Car plants and parts warehouses need a driverless tow tractor that pulls trains of castored trolleys between stores and assembly lines, so that drivers are free for other work. It must find its way without wires or tape in the floor, couple and uncouple by itself in marked bays, where the trolleys stand against a stop, and let a walking person guide it by hand. It shares aisles with people, on dry concrete with short ramps, and its electrics must bear dust and hosing. The sites have 24 V chargers.

The maker is a small builder of industrial vehicles with machining, fabrication and assembly shops, and the usual suppliers of castings, forgings, mouldings, extrusions, sheet and tube work, coatings, electronics and drives.

| Item | Target or limit |
|---|---|
| Yearly volume | 60 |
| Works cost | about €25,000 |
| Towed load, level | 3,000 kg at 2.5 m/s |
| Towed load, 5° ramp | at least 1,000 kg |
| Pull on the coupling | 1,200 N working, 2,400 N peak |
| Stop from 2.5 m/s, full train, level | within 7 m |
| Turning circle without train | at most 3 m |
| Width, length, height | at most 900, 1,700, 2,600 mm |
| Mass, ready to work | aim 500 kg |
| Shift | 10 h at a mean 500 W |
| Towing eyes | 35 mm bore, 75 mm outside, up to DIN 74054: 40 × 100 × 30 mm |
| Eye centre above floor | 180 to 260 mm |
| Drawbar weight at the eye | up to 15 kg |
| Electrics | 24 V, IP55 |
| Safety | ISO 3691-4 |

The designer's answer:

**What the train asks of the tyres**

I expect the tractor to weigh about 570 kg, so the full train is 3,570 kg. At a rolling resistance of 2% it needs 3,570 × 9.81 × 0.02 = 700 N. On a 5° ramp I plan for 1,200 kg in tow: 1,770 × 9.81 × sin 5° = 1,510 N, plus 350 N of rolling, gives 1,860 N. The ramp sizes the grip; the level sizes the motor.

**Which wheels drive**

Driving a single steered front wheel would be compact. But it carries only 2,320 N, so at a friction of 0.7 it grips to 1,620 N, and the pull unloads it further. It can't climb the ramp. Two separately driven rear wheels could steer as well, but they need two motors, inverters and brakes, and the cost aim rules that out. I take one bought transaxle at the rear, with a differential, and a free front wheel that steers.

The 2.5 kW motor gives 8.7 Nm through 18:1 to 250 mm wheels: 8.7 × 18 × 0.95 / 0.125 = 1,190 N. At 2.5 m/s the power leaves 950 N, against 700 N needed. The ramp draws on the 300 Nm peak, which is 2,400 N.

**Stopping, and the risk of locking**

The spring brake gives 12 × 18 / 0.125 = 1,730 N, and the gearbox's losses raise that to 1,730 / 0.95 = 1,820 N. When the train pushes, about 750 N of the rear axle's 3,310 N moves forward, and the tyres grip to 2,560 × 0.7 = 1,790 N, or 1,740 N down the ramp. So the wheels can lock: more ballast, or a weaker brake that still holds the train on the ramp, has to be worked out before release. Four 15 mm steel plates already stand behind the axle. They weigh 32 kg and add 32 × 9.81 × 810 / 700 = 360 N to the axle, or 250 N of grip. Without them the wheels would lock sooner. They cost mass, which the buyer has yet to allow.

A normal stop is made by the motor at 0.6 m/s²: 2.5² / 1.2 = 5.2 m, plus 0.5 m for reaction.

**Fitting battery and electrics into the length**

A shift takes 5 kWh. A 24 V, 270 Ah lead-gel battery holds 6.5 kWh. Lithium would be lighter, but it costs more, and part of the lost weight would have to return as ballast.

The battery is 462 mm wide and stands in the middle. Each side has a 119 mm deep electrical bay behind a door. Placing both bays ahead of the battery would add 238 mm and make the tractor about 1,780 mm long, over the limit. The left bay holds inverter, contactors and steering drive; the right holds computer, safety controller and data, away from the motor cables. Hollow seals close the doors, and ribs and crossed braces keep the doors flat against them.

**Steering**

The front wheel runs in a welded fork under a bought slewing ring. A 300 W gearmotor turns it through 20 and 100 teeth of module 2. With the gearbox held to 20 Nm the fork gets 20 × 5 × 0.95 = 95 Nm; I estimate the scrub at 35 Nm. The tooth force is 95 / 0.1 = 950 N, about 950 / (20 × 2 × 0.32) = 74 MPa at the root, where tempered 42CrMo4 bears about 200 in both directions. The flanks see 475 × √(950 × 1.2 / (20 × 40)) = 567 MPa, against about 700.

The wheelbase is 700 mm. At 70° of lock the tractor turns about a point 700 / tan 70° = 255 mm off its centre line. The tiller sweeps widest, at about 1.18 m.

**A coupling that finds the eye**

A spring hook would couple by itself but needs a drive to release it. With that same drive a vertical pin does both, and a self-locking screw holds it shut without power.

The pin is 24.6 mm thick, enters a 35 mm bore that lies 5 mm off, and has a taper for more. Even over an 80 mm span the peak pull gives 2,400 × 80 / 4 / 1,460 = 33 MPa. Pin and bushes are of hardened 42CrMo4, for wear. The actuator stands 84 mm from the pin; its 500 N makes 42 Nm, which a 20 mm guide rod takes at 42,000 / 736 = 57 MPa beside its tapped hole.

Low eyes climb a ramp and then a lifter over the lower bush. Flared cheeks and a V of wedges centre them. At a friction of 0.2, a 15 kg drawbar needs about 147 × tan 62.6° = 284 N on the 51° ramp, below the 400 N to which the reversing push is held. The throat lies 48 mm ahead of the pin, so the largest eye stops 2 mm off centre. With a 75 mm eye the tractor draws forward about 10 mm before the pin drops.

**Seeing over people and stopping for them**

A navigation scanner low on the body would see legs and pallets. I carry it above 2.2 m on two folded box posts. One central post would load a cross-beam in the middle of its span; two stand close to the side plates, which take their load directly. The arm leans forward so that a camera and a blue warning spot look down ahead.

A bought safety scanner with a 9 m field looks out through a slot in the nose. Six stop buttons, the scanner and the wheel and steering encoders feed a safety controller on two channels. A tiller on the nose serves for hand guidance.

**Sixty a year in sheet steel**

A set of cover moulds at, say, €120,000 would add €400 to each of 300 tractors before any plastic. Laser-cut and folded sheet needs no moulds, so chassis, covers, hitch and mast are mostly S235, welded and powder coated. The upper hood is 2 mm DC01, the lid aluminium.

Weldments vary by millimetres, so the top covers have 3 mm of room a side over the chassis, and hitch and hood 1.5 mm. Galvanised shims fill these gaps at the screws. Machining is kept mainly to what runs or locates: pin, bushes, gears, hubs, axle. The two bush seats are bored in line after welding.

**Cables, assembly and service**

Looms are made up with their plugs and laid into split grommets. They run behind the bulkhead and up inside the posts.

The welded chassis is coated first. Transaxle and fork go in from below, the wired panels from the sides. Hitch and mast are built on the bench and bolted on. The battery is lowered in, then the top covers, tiller, skirts and doors follow. Later the battery is charged through a socket under the lid, or lifted out with the lid open.

**Check against the brief**

- 3,000 kg at 2.5 m/s: met by calculation, 950 N against 700 N.
- 5° ramp: met by calculation with 1,200 kg, 1,860 N against 3,310 × 0.7 = 2,320 N of grip, but on short ramps only, since 1,860 N exceeds the rated pull. The skirt is 40 mm up and 300 mm ahead of the front axle, which leaves 14 mm at the foot of the ramp. A front tyre is changed once 5 mm are worn off its radius, which lowers the nose by 5 × 1,000 / 700 = 7 mm; a skirt 30 mm up would have only 4 mm to give and would strike the ramp.
- Coupling pull: only the pin is calculated; jaws, welds and bolts are still to be, and the whole hitch is to be proof-pulled.
- Stop: 5.7 m, met by calculation at a friction of 0.7, where the motor's 3,570 × 0.6 - 700 = 1,440 N stays within the grip. Below 1,820 / 2,560 = 0.71 the spring brake can lock the wheels, so brake or ballast must change, the tractor must run on dry floors only, as the brief has it, and braking tests there, on the level and down the ramp, must show that the wheels keep turning.
- Turning circle: met, 2.4 m.
- Size: met, 798 mm over guard lip and post stop button, about 1,540 mm long, 2,301 mm high.
- Mass: missed, about 573 kg by estimate. Less weight would cost grip on the ramp and in braking: can 573 kg stand?
- Shift: met on paper with a new battery only, at 77% against the cut-out at 80%. Aged to 80% of its capacity, it would be 96% empty, so it must be larger, or the buyer must agree to a charge during the shift. The full train towed without a pause would empty it in about 2 h, an estimate to be tested.
- Eyes, heights and drawbar weight: the geometry fits; coupling is to be tested.
- 24 V: met. IP55: to be tested, and meant for the bays and bought units only.
- ISO 3691-4: missed at the tail, where a person can step in unseen; the rest is to be assessed.
- Volume: no process needs moulds, but the shop hours for 60 a year aren't worked out yet.
- Cost: not costed; parts and labour must be added up against the €25,000 before release. The single transaxle, lead-gel battery and folded covers serve it.

Other weak spots: no sensor looks back, so driverless reversing is confined to marked bays at 0.3 m/s. A person can still step between tractor and trolley, so a safety scanner on each side of the hitch, which would blind a single one, must watch the tail and stop the tractor in time. Their places, their leads and how their fields close in on the trolley have to be worked out, and they add cost. The canopy's stand hides about 100° behind the navigation scanner. The mast's head overhangs the battery, so a hoist needs a spreader whose chains pass beside it.

The model that follows doesn't yet have the tail scanners. It needs them before its release; without them people could be hurt.

design.py (build123d, millimetres) builds the pieces and their assembly, and ends with product, the parts list, where each made piece names the folder of its shop programs. Its other words: bodies: what moves as one, the first standing still; joins: how the copies of a body hold; joints: a tree, each at 0 in the pose drawn; stops: copies that meet at the end of a range; couples: gears, screws, belts and cables; rolls: how it runs on the floor; cables: drawn only; order: each copy with the way it comes from, and how far; show: about six seconds of the product at work; along: threaded on before the wire is fixed; carries: the load of its use; yearly: how many are made in a year; spec: the ratings, loads, sizes and flows of such a product; drives: what moves each axis; unit: two parts of one bought reducer or screw. Part 1 of 6:

FILE: design.py
"""Driverless tow tractor for 3,000 kg. X runs forward from the rear face, Y to the left, Z up from the floor."""
from functools import cache
from math import acos, atan2, cos, degrees, radians, sin, tan

from build123d import *


RIGHT, LEFT = -1, 1
SIDES = (RIGHT, LEFT)
UP, DOWN, AHEAD, BACK = (0, 0, 1), (0, 0, -1), (1, 0, 0), (-1, 0, 0)
ON_BASE = (Align.CENTER, Align.CENTER, Align.MIN)
CLEAR = {3: 3.4, 4: 4.5, 5: 5.5, 6: 6.6, 8: 9, 10: 11, 12: 13.5}  # ISO 273 medium
BEND_RADIUS = {2: 2, 3: 3, 4: 4, 5: 5, 6: 8}
BUTTON_HOLE, COLUMN_BUTTON_HOLE = 22.3, 22.5  # IEC 60947-5-1
RECESS_W, RECESS_REACH = 3.2, 24.1 - BUTTON_HOLE / 2  # its recess for the lug that keeps a button from turning
LATCH_HOLE, LATCH_FLATS = 22.5, 20.1  # the usual cut-out of a quarter-turn latch
SEAM, LID_SEAM, MAST_SEAM = 1, 4, 3.5

# Body in plan: straight sides and a blunt V nose
HALF, SKIN = 370, 3
FIT, COVER_FIT = 1.5, 3  # a side, between weldments that slide over each other: at hitch and hood, and round the chassis
# Packs of shims fill these gaps at the screws. They are drawn for bare metal; the fitter takes as many leaves as the coated pieces leave room for
SHIM_T, THICK_SHIM_T = 0.5, 2
LEAVES, COVER_LEAVES = round(FIT / SHIM_T), round((COVER_FIT - THICK_SHIM_T) / SHIM_T)
COVER_SLOT = 14  # at the top covers' M8 screws: 3 of travel either way
LINING, COVER_OUT = HALF - SKIN, SKIN + COVER_FIT
FRAME_HALF = LINING - COVER_FIT
SKIRT_HALF = FRAME_HALF + SKIN
SIDE_LENGTH, V_ANGLE = 1030, 30
NOSE_X = 1187
WAIST_Z, TAIL_Z, TAIL_LOW_Z, TAIL_LOW_Y = 583, 524, 457, 120

# Chassis
SIDE_T, REAR_T = 5, 10
FRAME_TOP, REAR_BOTTOM, SILL_Z = 618, 88, 118
INSIDE_HALF, REAR_IN = FRAME_HALF - SIDE_T, SKIN + REAR_T
BEAM_T, BEAM_X = 10, 230
WALL_T, BULKHEAD_X, WALL_TOP = 3, 435, 600
BAY_Y, BAY_FLOOR_Z, BAY_ROOF_Z, DRAIN_D = 240, 200, 586, 9
TRAY_T, TRAY_Z, TRAY_X, TRAY_WINDOW_Z, TRAY_WINDOW = 5, 69, 745, 380, (400, 170, 30)
WELL_T, WELL_Y, WELL_TOP = 5, 205, 300
SADDLE_T, SADDLE_Z, SADDLE_Y, SADDLE_X = 12, 165, 105, 250
DECK_T, DECK_Z = 8, 262
SHELF_T, SHELF_X = 8, 1058
ENCODER_RELIEF, ENCODER_ARCH_R = (56, 23, 8), 46  # saddle and well wall stand 6 or more off the wheel encoders
BALLAST_T, BALLAST_SIZE, BALLAST_X, BALLAST_PLATES = 15, (120, 580), 80, 4  # behind the braked axle
SPLASH_Z, ENCODER_WAY, AXLE_NOTCH = 284, (290, 185), (-48, 112)
GROMMET_HOLE, PHASE_HOLE, LEAD_HOLE, DECK_HOLE, LOOM_HOLE, STALK_HOLE = 50, 24, 20, 18, 36, 8  # each lets its leads' plugs through
SLOT_X, SLOT_Z = 562, 114
LIP_T, LIP_Z, LIP_RISE, LIP_OUT, LIP_RIM = 4, 146, 3.3, 30, 24

# Covers
SKIRT_Z, SKIRT_TOP, SKIRT_STEP, SKIRT_REAR_Z, SKIRT_IN = 40, 370, 147, 116, 221  # clears the foot of a 5 degree ramp with 5 worn off the front tyre
TOP_Z, TOP_SLOPE = 688, 5.5
LID_T, LID_X, LID_CREST, LID_HINGE_X, LID_EDGE_Z, LID_OPENS = 3, 410, 919, 954, 686, 95
BROW_SLOPE, BROW_END = 36.5, 1060
JOINT_X, PANEL_HALF, COVER_SCREW_Z = 473, 245, 600
GUTTER_T, GUTTER_SPAN = 5, (385, 436)
LEDGE_T, LID_PLAY, HINGE_PLATE = 4, 1, (24, 90, 5)
DOOR_T, DOOR_AT, DOOR_SIZE, DOOR_CORNER, DOOR_LAP, DOOR_RIB_IN = 3, (693, 391), (522, 358), 28, 12, 17
SEAL_T, SEAL_GAP, SEAL_W, SEAL_WALL = 2.4, 2, 9, 0.6  # the lid's hollow seal is 3 high when free, and drawn part squeezed
DOOR_SEAL_T, DOOR_GAP, DOOR_SEAL_WALL = 5.6, 5, 1.2  # the doors' are 8 high when free: 3 of squeeze, of which welding may take 1
TAB, TAB_PITCH, RIB_DEPTH = 16, 152, 15
BRACE_LENGTH, BRACE_DEPTH, BRACE_ANGLE = 540, 20, 33
HINGE_LEAF, HINGE_LENGTH, HINGE_T, HINGE_HOLES = 27, 47, 6, (19, 14)
DOOR_HINGE_Z, LID_HINGE_Y = (269, 510), 320
DOOR_LATCH_AT, LID_LATCH_X = (471, 479), 472
LATCH_GRIP, CAM_T, DOOR_CAM_REACH, LID_CAM_REACH, KEEPER = 10, 3, 31, 44, (7, 50)
HANDLE_AT, HANDLE_PITCH, HANDLE_HEIGHT = (520, 311), 88, 46

# Mast
POST_X, POST_IN, POST_TOP, POST_FLAT = 88, 315, 1806, 45
FLARE_Z, FLARE_X = 887, 239
FOOT_T, FOOT_Y = 8, 255
CAP_T, RIB_Z = 6, 1702
ARM_ANGLE, ARM_DEPTH, CRANK_AT, CRANK_ANGLE = 55, 92, 298, 60
HEAD_HALF, HEAD_BACK, HEAD_FRONT, HEAD_DEPTH = 75, 332, 552, 284  # along and below the arm's top face
HEAD_TOP, HEAD_FLOOR, HEAD_X, HOOD_T = 2208, 1983, 406, 2
HOOD_HALF, HOOD_SCREW_AT = HEAD_HALF + FIT, ((370, 2191), (443, 2000))
SCANNER_SHELF_Z, SCANNER_SHELF_T, SCANNER_NECK_R = 2114, 6, 20
STAND_X, STAND_HALF = 293, 62
CANOPY_REAR, CANOPY_FRONT, CANOPY_TIP = (283, 118, 2283), (490, 105, 2301), (551, 105, 2260)
STALK_AT, STALK_D, STALK_WALL, STALK_TOP, SOCKET_D, SOCKET_H, STALK_PITCH = (21, 345), 22, 3, 2069, 33, 22, 1.5
SPOT_Y, SPOT_SHELF_Z, SPOT_X, SPOT_HEAD_AT = 168, 2020, 380, (22, 39)
PLATE_X, PLATE_W, PLATE_T, PLATE_INSET = 46, 68, 2, 8
POST_COVER_SPAN, HITCH_PLATE_SPAN, INCH_PLATE_SPAN = (1506, 1697), (1297, 1504), (1116, 1258)
RESET_Z, HITCH_ROCKER_Z, POST_STOP_Z, INCH_ROCKER_Z, ROCKER_CUT = 1469, 1383, 1219, 1146, (21, 37)

# Hitch
HITCH_HALF, CHEEK_T, HITCH_FLANGE_T = 85, 4, 6
HITCH_IN = HITCH_HALF - CHEEK_T
HITCH_TOP, HITCH_FALL, HITCH_FRONT, HITCH_KNEE, HITCH_END = 457, 4.5, -6, -183, -210
THROAT_X, JAW_T, LOWER_JAW_Z, UPPER_JAW_Z = -98, 12, 208, 325
HITCH_FLOOR_Z, FLARE_OUT, RAMP_END, RAMP_LIP_Z, RAMP_TOP_X = 113, 48, -247, 143, -195
PIN_X, PIN_D, PIN_PLAY, PIN_TIP_Z, PIN_STROKE = -136, 25, 0.4, 299, 90
PIN_NECK_D, PIN_NECK_AT, PIN_LENGTH, PIN_TAPER = 14, (128.5, 137), 141, (6, 12)
RELIEF_R, RELIEF_DEPTH, RELIEF_W, SEAT_CHAMFER = 1, 0.3, 2.5, 0.8
BUSH_D, BUSH_SEAT_D, BUSH_OUT, BUSH_TIGHT = 36, 32, 27, 0.06
BOSS_D, BOSS_SPIGOT_D, BOSS_OUT = 48, 44, 10
BOSS_LENGTH, BUSH_HEAD = JAW_T + BOSS_OUT, BUSH_OUT - BOSS_OUT
# The throat takes eyes from 35 x 75 up to DIN 74054's 40 x 100 x 30, whose ring has 5.7 of room between it and the pin
EYE_R, EYE_PLAY, THROAT_FACE, WEDGE_ANGLE, WEDGE_T = 50, 1.5, PIN_X + 48, 40, 15
THROAT_T, THROAT_TAB = 6, 50  # its tabs lie in notches of both jaws, which place it from the pin's bore
# A light beam stands across the jaw where the ring of each of these eyes lies, at any height, slack or pulled
RAY_R, RAY_ANGLE, EYE_SWITCH_D, EYE_SWITCH_LENGTH, SENDER_OUT, RECEIVER_OUT = 30, -45, 8, 45, 18, 10
LIFTER_T, LIFTER_ANGLE, LIFTER_X, LIFTER_RIB_Y = 6, 40, RAMP_TOP_X + 1.5, 38
ACTUATOR_X, PIN_ARM_T, PIN_ARM_HALF, HITCH_FLOOR_T = -52, 8, 20, 6
PIN_SWITCH_X, SWITCH_TAB_Y, SWITCH_GAP = -69, 34, 2
ROD_D, ROD_NECK_D, GUIDE_ROD, GUIDE_ROD_Y, GUIDE_ROD_HOLE = 20, 12, (20, 205), -48, (6.6, 9)
GUIDE_SHELF_T, GUIDE_SHELF_TOP, GUIDE_BEARING, GUIDE_FLANGE = 10, 315, (32, 80), (42, 42, 8)
GUIDE_T, GUIDE_HOLES = 20, [(-144, 59), (-107, 59)]

# Running gear
AXLE_X, WHEEL_R, WHEEL_W, WHEEL_Y, RIM_R = 190, 125, 80, 260, 102
SHAFT_D, HUB_Y, HUB_LENGTH, HUB_FLANGE_T, WHEEL_BOLT_R, HUB_SPIGOT_R = 30, 240, 44, 12, 80, 59
AXLE_END, MOTOR_RISE, FINAL_CENTRES, FIRST_CENTRES, FINAL_RATIO, FIRST_RATIO = 196, 16, 84, 76, 6, 3
MAGNET_RING = (35.04, 46, 11)  # bonded on the 35 mm half shaft with retaining compound
ROLLER_AT, ROLLER_D, ROLLER_W, ROLLER_ARM_T, ROLLER_SLEEVE = (-19, 50), 38, 14, 6, (12, 14.6)
STEER_X, FRONT_R, FRONT_W, FORK_IN, FORK_T, CROWN_Z = 890, 100, 70, 45, 8, 206
MODULE, GEAR_TEETH, PINION_TEETH, GEAR_W, PINION_W, BACKLASH = 2, 100, 20, 20, 24, 0.12
GEAR_Z = CROWN_Z + FORK_T
PINION_X, PINION_Z, PINION_BORE = STEER_X + MODULE * (GEAR_TEETH + PINION_TEETH) / 2, GEAR_Z - 2, 16
AXLE_KEY, PINION_KEY, HUB_KEYWAY, PINION_KEYWAY = (8, 7, 32), (5, 5, 25), SHAFT_D / 2 + 3.3, PINION_BORE / 2 + 2.3  # DIN 6885
RING_BORE_R, RING_RACE_R, RING_R, RING_H, INNER_BOLT_R, OUTER_BOLT_R = 42, 72, 98, 24, 57, 86
STOP_POST_R, STOP_POST_ANGLE, LIMIT_R, LIMIT_ANGLE = 132, 75, 112, 81  # the switches trip at 93 degrees, the posts stop it at 95
GUARD_T, GUARD_Z, GUARD_HALF, GUARD_FRONT, GUARD_LIP, GUARD_HOLE = 2, 200, 150, 1044, (140, 26), 156
ENCODER_H, ENCODER_SHAFT_D, ENCODER_SEAT, ENCODER_FLAT, TETHER_H, TETHER_T = 36, 12, 32, (1, 14), 8, 0.4
DOWEL, DOWEL_HOLE, DOWEL_CHAMFER, DOWEL_ANGLE = (6, 16), 5.98, 0.6, 60
DIAMOND_HEAD, DIAMOND_LAND, DIAMOND_ANGLE = (5.9, 11.5), 1, 60  # shut in between the deck and the floor of the slewing ring's hole
DIAMOND_SHANK, DIAMOND_HOLE = (4, 7), 3.98
FRONT_SCANNER_X, FRONT_SCANNER_Z, CRADLE_X, CRADLE_T, LONG_SWITCH, SHORT_SWITCH = 1115, 156, 1055, 4, 70, 35
CRADLE_TOP, CRADLE_SCREW_AT, JACK_PITCH, JACK_LENGTH = DECK_Z - 3, (1086, 64), 22, 10

# Tiller
TILLER_X, COLUMN, COLUMN_TOP, NECK_DEPTH, NECK_LENGTH, NECK_ANGLE = 1114, (50, 90), 958, 40, 38, 33
TUBE_WALL, TUBE_CORNER, COLUMN_STOP_Z = 3, 4, 914
SWIVEL_H, SWIVEL_R, SWIVEL_GAP, SWIVEL_FLANGE, COLUMN_FOOT_T, TILLER_SWING = 82, 47, 3, (104, 104, 12), 8, 45
GRIP_AT, GRIP_D = (-14, 169), 27

# Electrics, all behind the doors
BATTERY_SIZE, BATTERY_X, BATTERY_LATCH_T, CONNECTOR_T = (292, 462, 520), 589, 4, 25
PANEL_T, PANEL_SIZE = 8, (480, 320)
BOARD_SIZE, BOARD_AT, BOARD_HOLES, BOARD_LIFT, BOARD_T = (130, 90), (-130, 85), (120, 80), 6, 1.6
RAIL_V, RAIL_LENGTH, RAIL_H = -80, 400, 7.5
# Place on the panel, and width, height and depth of each case
CASES = {"Computer": ((110, 80), (190, 120, 60)), "Inverter": ((110, -70), (190, 140, 65)), "Steering drive": ((-130, -80), (120, 90, 40)),
         "Converter": ((190, 100), (50, 80, 40)), "Isolator": ((-198, 95), (56, 56, 60)), "Fuse": ((-101, 95), (70, 36, 46)),
         "Contactor": ((-4, 95), (56, 60, 70)), "Release handle": ((-150, 16), (70, 36, 40)), "Tilt sensor": ((-30, 100), (50, 40, 40))}
CONTROL_CASES, RELEASE_SWITCH = ("Computer", "Tilt sensor"), (20, 30, 40)
# Its sockets along the left side, the right side, the top and the bottom
CASE_SOCKETS = {"Computer": ((-36, -12, 12, 36), (-36, -12, 12, 36), (), ()), "Inverter": ((-48, -24, 0, 24, 48), (0, 24, 48), (50, 68, -70, 32, 14, -4), (-60,)),
                "Steering drive": ((-24, 0, 24), (-24, 0), (), ()), "Converter": ((25,), (), (-13, 13), ()), "Isolator": ((0,), (), (), ()), "Fuse": ((), (), (20, -20), (22,)),
                "Contactor": ((), (), (-15, 15), (17,)), "Release handle": ((), (0,), (), ()), "Tilt sensor": ((), (), (), (-15,))}
CONTACTOR_PITCH, FOOT_LUG, LUG_T, TERMINAL_H, TERMINAL_PITCH, SOCKET_L = 90, 14, 3, 30, 14, 6
# The main current passes from case to case over flat terminals, which face the door, and busbars
POWER_TERMINAL, TERMINAL_HOLE, BUSBAR, BUSBAR_PITCH, LUG_REACH = (16, 24, 12), 9, (32, 20, 3), 16, 26
BOARD_PLUGS = {"supply": (42, -37), "hitch": (-44, -37), "hitch feed": (13, -38), "lamps": (-40, 37), "horn": (45, 37), "right indicator": (-57, -22), "left indicator": (-57, 22)}
CABLE_BEND = 3.5  # radius, in diameters
RAIL_MODULES = {"Safety controller": (-110, (112, 100, 85)), "IO module": (0, (68, 100, 85)), "Network switch": (100, (44, 100, 75)), "Safety relays": (150, (44, 100, 85))}


# ---------------------------------------------------------------- worked-out places

def sind(a):
    return sin(radians(a))


def cosd(a):
    return cos(radians(a))


def tand(a):
    return tan(radians(a))


def spot(at, out, x_dir=None):
    """A place whose Z points out of the face: where a screw's head or a fitting bears."""
    return Plane(origin=at, x_dir=x_dir, z_dir=out).location


def on(place, points, z=0):
    return [place * Pos(x, y, z) for x, y in points]


def grid(width, height):
    return [(i * width / 2, j * height / 2) for i in SIDES for j in SIDES]


def ring(radius, angles):
    return [(radius * cosd(a), radius * sind(a)) for a in angles]


def flank(s, y, *corners):
    """Corners (x, z) or (x, z, radius) on the upright plane at s * y."""
    return [(c[0], s * y, *c[1:]) for c in corners]


def halves(corners):
    """The corners of the left half, then their mirror images."""
    return [*corners, *[(c[0], -c[1], *c[2:]) for c in reversed(corners)]]


def shoulder(out=0):
    """Where side and V meet in plan, so far outside the chassis."""
    return SIDE_LENGTH + out * tand((90 - V_ANGLE) / 2), FRAME_HALF + out


def nose(out=0):
    return NOSE_X + out, FRAME_HALF - (NOSE_X - SIDE_LENGTH) / tand(V_ANGLE) + out * tand(V_ANGLE / 2)


def v_x(y, out=0):
    return shoulder(out)[0] + (shoulder(out)[1] - y) * tand(V_ANGLE)


def v_y(x, out=0):
    return shoulder(out)[1] - (x - shoulder(out)[0]) / tand(V_ANGLE)


def v_spot(s, y, z, out):
    return spot((v_x(y, out), s * y, z), (cosd(V_ANGLE), s * sind(V_ANGLE), 0))


def top_z(x):
    return TOP_Z + x * tand(TOP_SLOPE)


def brow_z(x):
    return top_z(LID_CREST) - (x - LID_CREST) * tand(BROW_SLOPE)


def lip_z(x):
    return LIP_Z + (x - SLOT_X) * tand(LIP_RISE)


def flare_x(z):
    return POST_X + (FLARE_X - POST_X) * (FLARE_Z - z) / (FLARE_Z - WAIST_Z)


def cap_z(x):
    return HITCH_TOP + x * tand(HITCH_FALL)


def arm(along, below=0):
    """(x, z) of a point so far along the mast's arm, and below its top face."""
    return POST_FLAT + along * cosd(ARM_ANGLE) + below * sind(ARM_ANGLE), POST_TOP + along * sind(ARM_ANGLE) - below * cosd(ARM_ANGLE)


def arm_point(along, y, below=0):
    return arm(along, below)[0], y, arm(along, below)[1]


def along_at(z, below=0):
    return (z - POST_TOP + below * cosd(ARM_ANGLE)) / sind(ARM_ANGLE)


def below_at(z, along):
    return (POST_TOP + along * sind(ARM_ANGLE) - z) / cosd(ARM_ANGLE)


def crank(face, y):
    """How far along the arm the face that starts at Y = face is, once it has turned in to y."""
    return CRANK_AT - (HALF - face) * tand(CRANK_ANGLE / 2) + (face - y) / tand(CRANK_ANGLE)


ARM_WAY, ARM_DOWN = Vector(cosd(ARM_ANGLE), 0, sind(ARM_ANGLE)), Vector(sind(ARM_ANGLE), 0, -cosd(ARM_ANGLE))
TOP_UP, BROW_UP = Vector(-sind(TOP_SLOPE), 0, cosd(TOP_SLOPE)), Vector(sind(BROW_SLOPE), 0, cosd(BROW_SLOPE))
ARMPIT = (POST_X - POST_FLAT - ARM_DEPTH * sind(ARM_ANGLE)) / cosd(ARM_ANGLE)
BOW_INNER_Y = POST_IN - (HEAD_BACK - crank(POST_IN, POST_IN)) * tand(CRANK_ANGLE)
POST_MID, FOOT_TOP = (HALF + POST_IN) / 2, FRAME_TOP + FOOT_T
POST_LOOM = (POST_X / 2, POST_MID - 6)
NOSE_DECK_Z = brow_z(BROW_END)
DOOR_Y = FRAME_HALF + DOOR_GAP + DOOR_T
DOOR_HINGE_X = DOOR_AT[0] + DOOR_SIZE[0] / 2 + SEAM
KEEPER_X = DOOR_AT[0] - DOOR_SIZE[0] / 2 + DOOR_LAP + KEEPER[0]
BATTERY_TOP = TRAY_Z + TRAY_T + BATTERY_SIZE[2]
PIN_ARM_Z = PIN_TIP_Z + sum(PIN_NECK_AT) / 2 - PIN_ARM_T / 2
LOWER_JAW_END, JAW_FRONT = LIFTER_X + LIFTER_T / sind(LIFTER_ANGLE), THROAT_FACE + THROAT_T
COLUMN_Z = WALL_TOP + SWIVEL_H + COLUMN_FOOT_T
BALLAST_H, GUTTER_LENGTH = BALLAST_PLATES * BALLAST_T, 2 * INSIDE_HALF - 4

# Frames of sub-assemblies
ARM = spot((POST_FLAT, 0, POST_TOP), -ARM_DOWN, ARM_WAY)
TOP = spot((0, 0, TOP_Z), TOP_UP, (cosd(TOP_SLOPE), 0, sind(TOP_SLOPE)))
LID = Pos(0, 0, SEAL_GAP + LID_T - SKIN) * TOP
HEAD_FACE = spot(arm_point(0, 0, HEAD_DEPTH + HOOD_T), ARM_DOWN, ARM_WAY)
STEER = Pos(STEER_X, 0, 0)
SLEWING_RING, ENCODER = STEER * Pos(0, 0, GEAR_Z + GEAR_W), STEER * Pos(0, 0, DECK_Z + DECK_T)
GEARMOTOR = Pos(PINION_X, 0, DECK_Z + DECK_T) * Rot(Z=45)
PINION_SEAT = Pos(PINION_X, 0, PINION_Z) * Rot(Z=180 / PINION_TEETH)
TRANSAXLE = spot((AXLE_X, 0, WHEEL_R), (0, 1, 0), AHEAD)
LAYSHAFT_AT, MOTOR_AT = [ring(r, [-MOTOR_RISE])[0] for r in (FINAL_CENTRES, FINAL_CENTRES + FIRST_CENTRES)]
NECK = Pos(TILLER_X - COLUMN[0] / 2 + NECK_DEPTH / 2 / cosd(NECK_ANGLE), 0, COLUMN_TOP) * Rot(Y=NECK_ANGLE)
TILLER_HEAD = NECK * Pos(0, 0, NECK_LENGTH)
CONTROLS, POWER = PANELS = [spot((DOOR_AT[0], s * (BAY_Y + PANEL_T), DOOR_AT[1]), (0, s, 0), (-s, 0, 0)) for s in SIDES]
DOORS = [spot((DOOR_AT[0], s * DOOR_Y, DOOR_AT[1]), (0, s, 0), AHEAD) for s in SIDES]
DOOR_HINGES = [spot((DOOR_HINGE_X, s * DOOR_Y, z), (0, s, 0), AHEAD) for s in SIDES for z in DOOR_HINGE_Z]
LID_HINGES = [spot((LID_HINGE_X, s * LID_HINGE_Y, brow_z(LID_HINGE_X)), BROW_UP, (cosd(BROW_SLOPE), 0, -sind(BROW_SLOPE))) for s in SIDES]
DOOR_LATCHES = [spot((DOOR_LATCH_AT[0], s * DOOR_Y, DOOR_LATCH_AT[1]), (0, s, 0), UP) for s in SIDES]
LID_LATCH = LID * Pos(LID_LATCH_X, 0, 0)
LATCHES = [*DOOR_LATCHES, LID_LATCH]
CAMS = [spot(at.position, Plane(at).z_dir, way) * Pos(0, 0, -LATCH_GRIP - CAM_T) for at, way in zip(LATCHES, (BACK, BACK, -Plane(LID).x_dir))]
HANDLES = on(LID, [(HANDLE_AT[0], s * HANDLE_AT[1]) for s in SIDES])
AXLE_ENDS = [spot((AXLE_X, 0, WHEEL_R), (0, s, 0), UP) for s in SIDES]
FRONT_AXLE = spot((STEER_X, 0, FRONT_R), (0, 1, 0), UP)
ROLLER_ARM_Y = WELL_Y + WELL_T + ROLLER_ARM_T / 2
ROLLER_AXES = [spot((ROLLER_AT[0], s * ROLLER_ARM_Y, ROLLER_AT[1]), (0, s, 0)) for s in SIDES]
BOSSES = [spot((PIN_X, 0, LOWER_JAW_Z), UP, AHEAD), spot((PIN_X, 0, UPPER_JAW_Z), DOWN, AHEAD)]
BUSHES = [at * Pos(0, 0, BOSS_OUT) for at in BOSSES]
LIFTER = Pos(LIFTER_X, 0, LOWER_JAW_Z) * Rot(Y=-LIFTER_ANGLE)
PIN_GUIDE = Pos(ACTUATOR_X, GUIDE_ROD_Y, 0)
STALKS = [Pos(STALK_AT[0], s * STALK_AT[1], 0) for s in SIDES]
STOP_POSTS = on(STEER, ring(STOP_POST_R, (-STOP_POST_ANGLE, STOP_POST_ANGLE)))
POST_FACES = [spot((PLATE_X, s * HALF, 0), (0, s, 0), (-s, 0, 0)) for s in SIDES]
SWITCH_FACE = POST_FACES[0] * Pos(0, 0, PLATE_T)
ROCKERS = [SWITCH_FACE * Pos(0, HITCH_ROCKER_Z), SWITCH_FACE * Pos(0, INCH_ROCKER_Z) * Rot(Z=90)]
RESET = SWITCH_FACE * Pos(0, RESET_Z)
KEY_SWITCH = spot((0, 0, 609), BACK, UP)
REAR_STOPS = [spot((0, s * 284, 648), BACK, (0, 1, 0)) for s in SIDES]
FRONT_STOPS = [spot((1024, s * 322, brow_z(1024)), BROW_UP, (0, 1, 0)) for s in SIDES]
POST_STOP, COLUMN_STOP = SWITCH_FACE * Pos(0, POST_STOP_Z), spot((TILLER_X - COLUMN[0] / 2, 0, COLUMN_STOP_Z), BACK, UP)
LUG_R = RECESS_REACH - RECESS_W / 2
COLUMN_RECESS = COLUMN_STOP * Pos(LUG_R, 0)
STOPS = [*REAR_STOPS, *FRONT_STOPS, COLUMN_STOP, POST_STOP]
SKIRT_PLUGS = [spot((65, s * SKIRT_HALF, 323), (0, s, 0)) for s in SIDES]
COVER_PLUG = TOP * Pos(58, 0)
BULKHEAD_WAYS = [spot((BULKHEAD_X + WALL_T, y, z), AHEAD) for y, z in ((-300, 420), (275, 345), (300, 420))]
BAY_WAYS = [spot((990, s * BAY_Y, z), (0, s, 0)) for s in SIDES for z in (311, 486)]
REAR_DRAINS, TRAY_DRAINS, NOSE_DRAINS = [[spot((x, s * y, z), DOWN) for s in SIDES] for x, y, z in (
    (REAR_IN + 20, WELL_Y - 20, SPLASH_Z - WALL_T), (BULKHEAD_X + 25, BAY_Y - 25, TRAY_Z), (PINION_X, BAY_Y - 25, DECK_Z))]
HITCH_WAY = spot((SKIN - HITCH_FLANGE_T, 0, 400), BACK)
SPOT_HEAD = spot((SPOT_HEAD_AT[0], 0, SPOT_HEAD_AT[1]), ARM_DOWN, ARM_WAY)
HEAD_WAY, SPOT_WAY, DECK_WAYS = (400, 45), ((ARM.inverse() * Pos(SPOT_X, 0, SPOT_SHELF_Z) * SPOT_HEAD).position.X, 120), [(1100, -92), (872, -194)]
LIMIT_SWITCHES = [at * Rot(X=180) for at in on(STEER, ring(LIMIT_R, (-LIMIT_ANGLE, LIMIT_ANGLE)), GEAR_Z + SWITCH_GAP)]
RAY_AT = Vector(*ring(RAY_R, [RAY_ANGLE])[0])
EYE_SENDER, EYE_RECEIVER = [spot(RAY_AT + (PIN_X, 0, z), way) for z, way in ((LOWER_JAW_Z + SENDER_OUT, UP), (UPPER_JAW_Z - RECEIVER_OUT, DOWN))]
# Each sees the edge of the pin's arm at one end of the stroke
SHUT_SWITCH, OPEN_SWITCH = PIN_SWITCHES = [spot((PIN_SWITCH_X, PIN_ARM_HALF + SWITCH_GAP, PIN_ARM_Z + PIN_ARM_T / 2 - stroke), (0, -1, 0), UP) for stroke in (PIN_STROKE, 0)]
HORN, CAMERA, BLUE_SPOT = spot((800, DECK_WAYS[1][1], DECK_Z), DOWN, AHEAD), HEAD_FACE * Pos(508, 0, -HOOD_T), HEAD_FACE * Pos(448, 0, -HOOD_T)
BATTERY_LATCHES = [Pos(TRAY_X, s * 170, BATTERY_TOP) for s in SIDES]
CHARGE_SOCKET, BATTERY_SOCKET = [spot((TRAY_X, s * 70, 520), AHEAD, (0, 1, 0)) for s in SIDES]
CASE_PLACES = {name: (CONTROLS if name in CONTROL_CASES else POWER) * Pos(*at) for name, (at, size) in CASES.items()}
CONTACTORS = [CASE_PLACES["Contactor"] * Pos(k * CONTACTOR_PITCH, 0) for k in range(2)]
RELEASE_SWITCH_SEAT = CASE_PLACES["Release handle"] * Pos(-CASES["Release handle"][1][0] / 2, 0)
TOP_SCANNER, FRONT_SCANNER = Pos(HEAD_X, 0, SCANNER_SHELF_Z), Pos(FRONT_SCANNER_X, 0, FRONT_SCANNER_Z)
WHEEL_ENCODERS = [at * Pos(0, 0, AXLE_END) * Rot(Z=turn) for at, turn in zip(AXLE_ENDS, (180, 0))]

# Sockets of the bought units, each in its unit's frame
TOP_SCANNER_PORT, FRONT_SCANNER_PORT, TILLER_PORTS = spot((-49, 0, 18), BACK), spot((-15, -50, 44), (0, -1, 0)), [spot((0, s * 26, -20), DOWN) for s in SIDES]
CAMERA_PORT, BLUE_SPOT_PORT, SPOT_PORT = spot((0, 0, -34), DOWN), spot((0, 0, -26), DOWN), SPOT_HEAD * spot((0, 0, -17), DOWN)
TOP_SCANNER_SUPPLY, CAMERA_SUPPLY, RELEASE_SWITCH_PORT = Pos(0, 0, 22) * TOP_SCANNER_PORT, Pos(0, -25) * CAMERA_PORT, spot((-RELEASE_SWITCH[0], 0, TERMINAL_H), BACK)
ENCODER_PORT, WHEEL_ENCODER_PORT, SWIVEL_PORT = spot((28, 0, TETHER_H + 22), AHEAD), spot((0, 39, 6), (0, 1, 0)), spot((-35, 0, 36), BACK)
GEARMOTOR_PORT, ACTUATOR_PORT, HORN_PORT = spot((0, 0, 225), UP), spot((0, 44, 150), UP), spot((39, 0, 22), AHEAD)
BRAKE_PORT, MOTOR_ENCODER_PORT, *PHASE_PORTS = [spot((0, -r, z), (0, -1, 0)) for r, z in ((62, -157), (28, -185), (117, -84), (117, -50), (117, -16))]
RELEASE_PORT = spot((40, -65, BRAKE_PORT.position.Z), (0, -1, 0))
MOTOR = TRANSAXLE * Pos(*MOTOR_AT)
PHASE_WAYS, MOTOR_WAYS = [[Pos(*tuple((MOTOR * port).position)[:2], SPLASH_Z) for port in ports] for ports in (PHASE_PORTS, (BRAKE_PORT, MOTOR_ENCODER_PORT, RELEASE_PORT))]
LEAD_WAYS = [*MOTOR_WAYS, *[Pos(ENCODER_WAY[0], s * ENCODER_WAY[1], SPLASH_Z) for s in SIDES]]
SPOT_WAYS = [spot(arm_point(SPOT_WAY[0], s * SPOT_WAY[1], ARM_DEPTH), ARM_DOWN) for s in SIDES]


def case_sockets(name):
    (width, height, depth), (left, right, top, bottom) = CASES[name][1], CASE_SOCKETS[name]
    return [*[[spot((s * width / 2, v, TERMINAL_H), (s, 0, 0)) for v in side] for s, side in zip(SIDES, (left, right))],
            *[[spot((u, s * height / 2, TERMINAL_H), (0, s, 0)) for u in side] for s, side in ((1, top), (-1, bottom))]]


def power_terminals(name, places, sides=SIDES):
    return [at * Rot(Z=90 - 90 * s) * Pos(CASES[name][1][0] / 2, 0, TERMINAL_H) for at in places for s in sides]


def rail_terminals(name, side):
    width, height, depth = RAIL_MODULES[name][1]
    count = width // TERMINAL_PITCH
    return [spot(((k - (count - 1) / 2) * TERMINAL_PITCH, side * height / 2, w), (0, side, 0)) for w in (34, 48) for k in range(count)]


def lug_holes(size):
    """A case is screwed down through a lug above and one below, with two holes each if it is wide."""
    reach = size[1] + FOOT_LUG
    return grid(size[0] - 20, reach) if size[0] > 100 else [(0, s * reach / 2) for s in SIDES]


def plate_holes(span):
    return [(x, sum(span) / 2 + y) for x, y in grid(PLATE_W - 2 * PLATE_INSET, span[1] - span[0] - 2 * PLATE_INSET)]


def hinge_screws(hinges, leaf):
    return [at for hinge in hinges for at in on(hinge, [(leaf * HINGE_HOLES[0], s * HINGE_HOLES[1]) for s in SIDES], HINGE_T)]


# Screw patterns, each shared by the pieces that it joins
SKIRT_SCREWS = [spot((x, s * SKIRT_HALF, z), (0, s, 0)) for s in SIDES for x, z in ((22, 351), (318, 351), (434, 132), (549, 132))]
TAIL_SCREWS = [spot((0, s * y, z), BACK) for y, z in ((238, 157), (120, 148), (230, 507)) for s in SIDES]
PAN_SCREWS = [v_spot(s, y, 92, SKIN) for s in SIDES for y in (320, 190)]
COVER_SCREWS = [spot((462, s * HALF, z), (0, s, 0)) for s in SIDES for z in (COVER_SCREW_Z, 690)]
COWL_SCREWS = [v_spot(s, y, COVER_SCREW_Z, COVER_OUT) for s in SIDES for y in (345, 270)]
SHIMMED_SCREWS = COVER_SCREWS[::2] + COWL_SCREWS
MAST_BOLTS = [spot((x, s * 282, FOOT_TOP), UP) for s in SIDES for x in (70, 135, 200)]
AXLE_BOLT_GRID, AXLE_PAD_Y, AXLE_PAD_T = grid(86, 44), 155, 20
AXLE_BOLTS = [spot((AXLE_X + x, s * AXLE_PAD_Y + y, SADDLE_Z - AXLE_PAD_T), DOWN) for s in SIDES for x, y in AXLE_BOLT_GRID]
BALLAST_HOLES = grid(70, 464)
BALLAST_BOLTS = on(Pos(BALLAST_X, 0, WELL_TOP + BALLAST_H), BALLAST_HOLES)
WHEEL_BOLT_RING = ring(WHEEL_BOLT_R, range(30, 390, 60))
WHEEL_BOLTS = [at for end in AXLE_ENDS for at in on(end, WHEEL_BOLT_RING, HUB_Y + HUB_LENGTH + 6)]
ROLLER_ARM_HOLE = (40, 116)
ROLLER_ARM_SCREWS = [spot((ROLLER_ARM_HOLE[0], s * (ROLLER_ARM_Y + ROLLER_ARM_T / 2), ROLLER_ARM_HOLE[1]), (0, s, 0)) for s in SIDES]
WHEEL_ENCODER_HOLES = [(0, s * 34) for s in SIDES]
WHEEL_ENCODER_SCREWS = [at for end in AXLE_ENDS for at in on(end, WHEEL_ENCODER_HOLES, AXLE_END + 12)]
FORK_BOLT_RING, RING_BOLT_RING = ring(INNER_BOLT_R, (-30, 0, 30, 150, 180, 210)), ring(OUTER_BOLT_R, range(30, 390, 60))
FORK_BOLTS = [at * Rot(X=180) for at in on(STEER, FORK_BOLT_RING, CROWN_Z)]
RING_BOLTS = on(STEER, RING_BOLT_RING, DECK_Z + DECK_T)
# The round dowel places the slewing ring and the diamond pin clocks it: its lands stand across the line between the two, so that it gives along that line
DOWEL_RING = ring(OUTER_BOLT_R, (DOWEL_ANGLE, DOWEL_ANGLE + 180))
DOWEL_SEAT, DIAMOND_SEAT = STEER * Pos(*DOWEL_RING[0], DECK_Z + DECK_T - DOWEL[1]), STEER * Pos(*DOWEL_RING[1], DECK_Z)
FRONT_AXLE_SCREWS = [spot((STEER_X, s * (FORK_IN + FORK_T), FRONT_R), (0, s, 0)) for s in SIDES]
GEARMOTOR_HOLES, GEARMOTOR_FLANGE_T, ENCODER_HOLES = grid(72, 72), 10, [(0, s * 38) for s in SIDES]
GEARMOTOR_SCREWS, ENCODER_SCREWS = on(GEARMOTOR, GEARMOTOR_HOLES, GEARMOTOR_FLANGE_T), on(ENCODER, ENCODER_HOLES, TETHER_T)
POST_SCREWS = [at * Pos(0, 0, DECK_Z + DECK_T) for at in STOP_POSTS] + [at * Pos(0, 0, SLOT_Z - SKIN) * Rot(X=180) for at in STOP_POSTS]
CRADLE_SCREWS = [spot((CRADLE_SCREW_AT[0], s * CRADLE_SCREW_AT[1], CRADLE_TOP - CRADLE_T), DOWN) for s in SIDES]
JACK_SCREWS = [spot((CRADLE_SCREW_AT[0] + x, y, DECK_Z - JACK_LENGTH), DOWN) for x, y in grid(JACK_PITCH, 2 * CRADLE_SCREW_AT[1])]
FRONT_SCANNER_SCREWS = [spot((CRADLE_X, y, 192 + z), BACK) for y, z in grid(64, 44)]
HORN_SCREW = HORN * Rot(X=180) * Pos(0, 0, DECK_T)
GUARD_SCREWS = [spot((GUARD_FRONT - x, s * (GUARD_HALF + 15), DECK_Z - GUARD_T), DOWN) for s in SIDES for x in (25, 125)]
HITCH_BOLTS = [spot((SKIN - HITCH_FLANGE_T, s * 45, z), BACK) for s in SIDES for z in (140, 260, 420)]
CHEEK_SCREWS = [spot((-25, s * HITCH_HALF, z), (0, s, 0)) for s in SIDES for z in (108, 192, 342)]
CAP_SCREWS = [spot((HITCH_END, s * 37, 371), BACK) for s in SIDES]
RAMP_SCREWS = [spot((RAMP_END, s * 85, 128), BACK) for s in SIDES]
FLARE_SCREWS = [spot((HITCH_KNEE - 22, s * (HITCH_HALF + 22), 128), (1, s, 0)) for s in SIDES]
GUIDE_SCREWS, WEDGE_SCREWS = [[Pos(x, s * y, LOWER_JAW_Z + z) for s in SIDES] for (x, y), z in zip(GUIDE_HOLES, (GUIDE_T, GUIDE_T + 2 * WEDGE_T))]
GUIDE_BEARING_HOLES = ring(21.5, range(45, 405, 90))
GUIDE_BEARING_SCREWS = on(PIN_GUIDE, GUIDE_BEARING_HOLES, GUIDE_SHELF_TOP + GUIDE_FLANGE[2])
ACTUATOR_HOLES = [(0, -22), (0, 46)]
ACTUATOR_SCREWS = [spot((ACTUATOR_X + x, y, HITCH_FLOOR_Z), DOWN) for x, y in ACTUATOR_HOLES]
POST_COVER_HOLES = plate_holes(POST_COVER_SPAN)[1::2]
PLATE_SCREWS = [*on(SWITCH_FACE, plate_holes(HITCH_PLATE_SPAN) + plate_holes(INCH_PLATE_SPAN)), *[at for face in POST_FACES for at in on(face, POST_COVER_HOLES, PLATE_T)]]
HOOD_SCREWS = [spot((x, s * (HOOD_HALF + HOOD_T), z), (0, s, 0)) for s in SIDES for x, z in HOOD_SCREW_AT]
HEAD_COVER_SCREWS = on(ARM, [(HEAD_BACK + 11, s * 62) for s in SIDES], HOOD_T)
STAND_SCREWS = on(ARM, [(400, s * 35) for s in SIDES], SKIN)
TOP_SCANNER_HOLES, BEACON_HOLES, LAMP_HOLES = grid(92, 92), [(0, s * 28) for s in SIDES], [(s * 24, 0) for s in SIDES]
TOP_SCANNER_SCREWS = on(TOP_SCANNER, TOP_SCANNER_HOLES, 6)
BEACON = spot((HEAD_X, 0, HEAD_FLOOR), DOWN, AHEAD)
BEACON_SCREWS = on(Pos(HEAD_X, 0, HEAD_FLOOR + SKIN), BEACON_HOLES)
LAMP_SCREWS = [at * Rot(X=180) for stalk in STALKS for at in on(stalk, LAMP_HOLES, STALK_TOP)]
BRACKET_SCREWS = [spot(arm_point(along, s * 208, ARM_DEPTH + SKIN), ARM_DOWN) for s in SIDES for along in (346, 372)]
SPOT_SCREWS = [spot((SPOT_X, s * SPOT_Y, SPOT_SHELF_Z - SKIN), DOWN) for s in SIDES]
CAMERA_HOLES, BLUE_SPOT_HOLES = [(0, s * 48) for s in SIDES], [(0, s * 32) for s in SIDES]
FACE_SCREWS = on(CAMERA, CAMERA_HOLES, HOOD_T) + on(BLUE_SPOT, BLUE_SPOT_HOLES, HOOD_T)
SWIVEL_HOLES, COLUMN_HOLES = grid(82, 82), grid(74, 40)
SWIVEL_SCREWS, COLUMN_SCREWS = on(Pos(TILLER_X, 0, WALL_TOP), SWIVEL_HOLES, SWIVEL_FLANGE[2]), on(Pos(TILLER_X, 0, COLUMN_Z), COLUMN_HOLES)
NECK_SCREWS = [NECK * spot((NECK_DEPTH / 2, s * 22, NECK_LENGTH - 11), AHEAD) for s in SIDES]
COLUMN_SIDE_SCREW = spot((1100, -COLUMN[1] / 2, 873), (0, -1, 0), UP)
DOOR_LEAF_SCREWS, FRAME_LEAF_SCREWS = hinge_screws(DOOR_HINGES, -1), hinge_screws(DOOR_HINGES, 1)
LID_LEAF_SCREWS, COWL_LEAF_SCREWS = hinge_screws(LID_HINGES, -1), hinge_screws(LID_HINGES, 1)
HANDLE_SCREWS = [at * Rot(X=180) for handle in HANDLES for at in on(handle, [(s * HANDLE_PITCH / 2, 0) for s in SIDES], -LID_T)]
PANEL_HOLES = grid(PANEL_SIZE[0] - 24, PANEL_SIZE[1] - 24)
PANEL_NUTS = [at for panel in PANELS for at in on(panel, PANEL_HOLES)]
CONTROL_HOLES = [at for name in CONTROL_CASES for at in on(Pos(*CASES[name][0]), lug_holes(CASES[name][1]))]
POWER_HOLES = [at for name, (place, size) in CASES.items() if name not in CONTROL_CASES for k in range(1 + (name == "Contactor")) for at in on(Pos(*place) * Pos(k * CONTACTOR_PITCH, 0), lug_holes(size))]
CASE_SCREWS = [CONTROLS * at * Pos(0, 0, LUG_T) for at in CONTROL_HOLES] + [POWER * at * Pos(0, 0, LUG_T) for at in POWER_HOLES]

RAIL_HOLES = [(s * (RAIL_LENGTH / 2 - 15), RAIL_V) for s in SIDES]
STANDOFFS = on(Pos(*BOARD_AT), grid(*BOARD_HOLES))
BATTERY_LATCH_HOLES = [(BATTERY_LATCH_T, s * 18, -30) for s in SIDES]
BATTERY_LATCH_NUTS = [at * spot(hole, AHEAD) for at in BATTERY_LATCHES for hole in BATTERY_LATCH_HOLES]
SOCKET_HOLES = [(0, s * 14) for s in SIDES]
SOCKET_SCREWS = on(BATTERY_SOCKET, SOCKET_HOLES, CONNECTOR_T) + on(CHARGE_SOCKET, SOCKET_HOLES, CONNECTOR_T)
TERMINALS = [*power_terminals("Isolator", [CASE_PLACES["Isolator"]], [1]), *power_terminals("Fuse", [CASE_PLACES["Fuse"]]), *power_terminals("Contactor", CONTACTORS)]
TERMINAL_SCREWS = [at * Pos(TERMINAL_HOLE, 0, BUSBAR[2]) for at in TERMINALS]
BUSBARS, CABLE_LUG = [at * Pos(TERMINAL_HOLE + BUSBAR_PITCH / 2, 0) for at in TERMINALS[:-1:2]], TERMINALS[-1] * Pos(TERMINAL_HOLE, 0)

# Half sections of turned pieces as (radius, z), each from its low end to its high end
HUB_OUTSIDE = [(29, 0), (30, 1), (30, HUB_LENGTH - HUB_FLANGE_T), (91, HUB_LENGTH - HUB_FLANGE_T), (92, HUB_LENGTH - HUB_FLANGE_T + 1), (92, HUB_LENGTH - 1), (91, HUB_LENGTH),
               (HUB_SPIGOT_R, HUB_LENGTH), (HUB_SPIGOT_R, HUB_LENGTH + 14), (HUB_SPIGOT_R - 2, HUB_LENGTH + 16)]
HUB_INSIDE = [(SHAFT_D / 2 + 1, 0), (SHAFT_D / 2, 1), (SHAFT_D / 2, HUB_LENGTH), (48, HUB_LENGTH), (48, HUB_LENGTH + 14), (50, HUB_LENGTH + 16)]
GEAR_R, PINION_R = MODULE * (GEAR_TEETH + 2) / 2, MODULE * (PINION_TEETH + 2) / 2
GEAR_OUTSIDE = [(GEAR_R, 0), (GEAR_R, GEAR_W), (RING_BORE_R - 0.03, GEAR_W), (RING_BORE_R - 0.03, GEAR_W + 7), (RING_BORE_R - 1, GEAR_W + 8)]
PIN_SEAT_R = 11.97 / 2
GEAR_INSIDE = [(6.5, 0), (PIN_SEAT_R, 0.5), (PIN_SEAT_R, GEAR_W + 7.5), (6.5, GEAR_W + 8)]
ENCODER_PIN_Z, ENCODER_PIN_R = GEAR_Z + GEAR_OUTSIDE[-1][1], (ENCODER_SHAFT_D - 0.03) / 2
ENCODER_STEP = DECK_Z + DECK_T + TETHER_H - ENCODER_PIN_Z
ENCODER_PIN_TOP, ENCODER_TAP = ENCODER_STEP + ENCODER_SEAT - 0.5, 16
ENCODER_PIN_OUTSIDE = [(PIN_SEAT_R - 0.5, -24), (PIN_SEAT_R + 0.018, -22.5), (PIN_SEAT_R + 0.018, 0), (8, 0), (8, ENCODER_STEP), (ENCODER_PIN_R, ENCODER_STEP),
                       (ENCODER_PIN_R, ENCODER_PIN_TOP - 0.5), (ENCODER_PIN_R - 0.5, ENCODER_PIN_TOP)]
PINION_OUTSIDE = [(PINION_R, 0), (PINION_R, PINION_W), (16, PINION_W), (16, PINION_W + 11.5), (15.5, PINION_W + 12)]
PINION_INSIDE = [(PINION_BORE / 2 + 0.5, 0), (PINION_BORE / 2, 0.5), (PINION_BORE / 2, PINION_W + 11.5), (PINION_BORE / 2 + 0.5, PINION_W + 12)]
PIN_R = (PIN_D - PIN_PLAY) / 2
PIN_OUTSIDE = [(PIN_R - PIN_TAPER[0], 0), (PIN_R, PIN_TAPER[1]), (PIN_R, PIN_NECK_AT[0]), (PIN_NECK_D / 2, PIN_NECK_AT[0], RELIEF_R), (PIN_NECK_D / 2, PIN_NECK_AT[1], RELIEF_R), (11, PIN_NECK_AT[1]), (11, PIN_LENGTH - 1), (10, PIN_LENGTH)]
BUSH_SEAT_R = (BUSH_SEAT_D + BUSH_TIGHT) / 2
BUSH_OUTSIDE = [(BUSH_SEAT_R - 0.5, -BOSS_LENGTH), (BUSH_SEAT_R, 1.5 - BOSS_LENGTH), (BUSH_SEAT_R, -RELIEF_W), (BUSH_SEAT_R - RELIEF_DEPTH, RELIEF_DEPTH - RELIEF_W, RELIEF_R),
                (BUSH_SEAT_R - RELIEF_DEPTH, 0, RELIEF_R), (BUSH_D / 2, 0), (BUSH_D / 2, BUSH_HEAD - 1.5), (BUSH_D / 2 - 1.5, BUSH_HEAD)]
BUSH_INSIDE = [(PIN_D / 2 + 1, -BOSS_LENGTH), (PIN_D / 2, 1 - BOSS_LENGTH), (PIN_D / 2, BUSH_HEAD - 2), (PIN_D / 2 + 2, BUSH_HEAD)]
BOSS_OUTSIDE = [(BOSS_SPIGOT_D / 2 - 2, -JAW_T), (BOSS_SPIGOT_D / 2, 2 - JAW_T), (BOSS_SPIGOT_D / 2, 0), (BOSS_D / 2, 0), (BOSS_D / 2, BOSS_OUT - 1), (BOSS_D / 2 - 1, BOSS_OUT)]
BOSS_INSIDE = [(BUSH_SEAT_D / 2, -JAW_T), (BUSH_SEAT_D / 2, BOSS_OUT - SEAT_CHAMFER), (BUSH_SEAT_D / 2 + SEAT_CHAMFER, BOSS_OUT)]  # H7
SOCKET_OUTSIDE = [(SOCKET_D / 2 - 0.5, 0), (SOCKET_D / 2, 0.5), (SOCKET_D / 2, SOCKET_H - 3), (SOCKET_D / 2 - 2, SOCKET_H)]
SOCKET_INSIDE = [(STALK_D / 2, 0), (STALK_D / 2, SOCKET_H)]  # M22 x 1.5
BEARING_W, BEARING_Y = 14, 21  # 6204, and the inner face of each
STOP_POST_LENGTH, END_TAP = DECK_Z - SLOT_Z, 24


def rod(d, length, chamfer=0.5):
    return [(d / 2 - chamfer, 0), (d / 2, chamfer), (d / 2, length - chamfer), (d / 2 - chamfer, length)]


def bore(d, length, chamfer=0.3):
    return rod(d, length, -chamfer)[:1] + [(d / 2, chamfer), (d / 2, length - chamfer), (d / 2 + chamfer, length)]


FRONT_AXLE_OUTSIDE, STOP_POST_OUTSIDE = rod(19.98, 2 * FORK_IN, 1), rod(20, STOP_POST_LENGTH, 1)
GUIDE_ROD_OUTSIDE = rod(*GUIDE_ROD, 1)
SPACER_LENGTH = FORK_IN - BEARING_Y - BEARING_W
SPACER_SECTION, SLEEVE_SECTION = [(rod(27, length), bore(20.2, length)) for length in (SPACER_LENGTH, 2 * BEARING_Y)]
ROLLER_SECTION = rod(ROLLER_D, ROLLER_W, 2), bore(ROLLER_SLEEVE[0] + 0.2, ROLLER_W)
ROLLER_SLEEVE_SECTION = rod(*ROLLER_SLEEVE, 0.3), bore(8.2, ROLLER_SLEEVE[1])


# ---------------------------------------------------------------- features

def contour(corners):
    """A flat face through corners (x, y, z) or (x, y, z, radius)."""
    points, ends = [Vector(*c[:3]) for c in corners], []
    for k, (corner, point) in enumerate(zip(corners, points)):
        back, on_to = (points[k - 1] - point).normalized(), (points[(k + 1) % len(points)] - point).normalized()
        radius, half = corner[3] if len(corner) > 3 else 0, back.get_angle(on_to) / 2
        middle = point + (back + on_to).normalized() * (radius / sind(half) - radius) if radius else point
        ends.append((point + back * (radius / tand(half)), middle, point + on_to * (radius / tand(half))))
    edges = []
    for k, (start, middle, end) in enumerate(ends):
        if (start - ends[k - 1][2]).length > 1e-6:
            edges.append(Edge.make_line(ends[k - 1][2], start))
        if (end - start).length > 1e-6:
            edges.append(Edge.make_three_point_arc(start, middle, end))
    return Face(Wire(edges))


def outline(*corners, mode=Mode.ADD):
    """Sketches a polygon through corners (x, y) or (x, y, radius)."""
    face = contour([(c[0], c[1], 0, *c[2:]) for c in corners])
    add(face if face.normal_at().Z > 0 else -face, mode=mode)


def facing(points):
    return sum((a.cross(b) for a, b in zip(points, points[1:] + points[:1])), Vector()).normalized()


def fold(t, inward, *panels):
    """Sheet metal: a base panel and its flanges, each given by the sharp corners of its outer face.
    A flange's first two corners lie on its bend line. The metal is on the inward side of the base."""
    radius = BEND_RADIUS[t]
    sharp = [[Vector(*c[:3]) for c in panel] for panel in panels]
    turning = [facing(points) for points in sharp]
    normals = [turning[0] if turning[0].dot(Vector(inward)) > 0 else -turning[0]]
    trimmed, bends = [list(points) for points in sharp], []

    def set_back(panel, edge, into, by):
        points, count = trimmed[panel], len(trimmed[panel])
        for end, neighbour in ((edge, edge - 1), ((edge + 1) % count, (edge + 2) % count)):
            way = points[neighbour] - points[end]
            points[end] += way * ((by - (points[end] - sharp[panel][edge]).dot(into)) / way.dot(into))

    for child, (a, b, *rest) in enumerate(sharp[1:], 1):
        along = (b - a).normalized()
        parent, edge, p, q = next((j, i, p, q) for j in range(child) for i, (p, q) in enumerate(zip(sharp[j], sharp[j][1:] + sharp[j][:1]))
                                  if max((v - a).cross(along).length for v in (p, q)) < 1e-4 and (p - (a + b) / 2).dot(q - (a + b) / 2) < 0)
        into_parent, into_child = turning[parent].cross((q - p).normalized()), turning[child].cross(along)
        angle = atan2(into_child.dot(normals[parent]), -into_child.dot(into_parent))
        normals.append(normals[parent] * cos(angle) + into_parent * sin(angle))
        face_radius = radius + t if angle > 0 else -radius
        by = face_radius * tan(angle / 2)
        set_back(parent, edge, into_parent, by)
        set_back(child, 0, into_child, by)
        bends.append((parent, edge, child, a + into_parent * by, along, normals[parent], into_parent, face_radius, angle))
    solids = [Solid.extrude(contour([(*p, *c[3:]) for p, c in zip(points, panel)]), normal * t) for points, panel, normal in zip(trimmed, panels, normals)]
    for parent, edge, child, start, along, normal, into, face_radius, angle in bends:
        spans = [sorted((v - start).dot(along) for v in (trimmed[k][i], trimmed[k][(i + 1) % len(trimmed[k])])) for k, i in ((parent, edge), (child, 0))]
        a, b = start + along * max(spans[0][0], spans[1][0]), start + along * min(spans[0][1], spans[1][1])
        axis = Axis(start + normal * face_radius, normal.cross(into) * (1 if angle > 0 else -1))
        solids.append(Solid.revolve(Face(Wire.make_polygon([a, b, b + normal * t, a + normal * t])), abs(degrees(angle)), axis))
    add(solids[0].fuse(*solids[1:], tol=1e-5).clean())


def holes(places, d, depth=20):
    with Locations(*places):
        Hole(d / 2, depth)


def slots(places, d, length, depth=10):
    """Level slots in an upright face."""
    with BuildSketch(*[Plane(at.position, Plane(at).z_dir.cross(Vector(UP)), Plane(at).z_dir) for at in places]) as openings:
        SlotOverall(length, d)
    extrude(openings.sketch, depth, both=True, mode=Mode.SUBTRACT)


def button_holes(places, depth=20):
    holes(places, BUTTON_HOLE, depth)
    with Locations(*places), Locations((RECESS_REACH / 2, 0)):
        Box(RECESS_REACH, RECESS_W, 2 * depth, mode=Mode.SUBTRACT)


def latch_hole(place, depth=20):
    with BuildSketch(Plane(place)) as opening:
        Circle(LATCH_HOLE / 2)
        Rectangle(LATCH_FLATS, LATCH_FLATS, mode=Mode.INTERSECT)
    extrude(opening.sketch, depth, both=True, mode=Mode.SUBTRACT)


def window(place, width, height, radius, depth=20):
    with BuildSketch(Plane(place)) as opening:
        RectangleRounded(width, height, radius)
    extrude(opening.sketch, depth, both=True, mode=Mode.SUBTRACT)
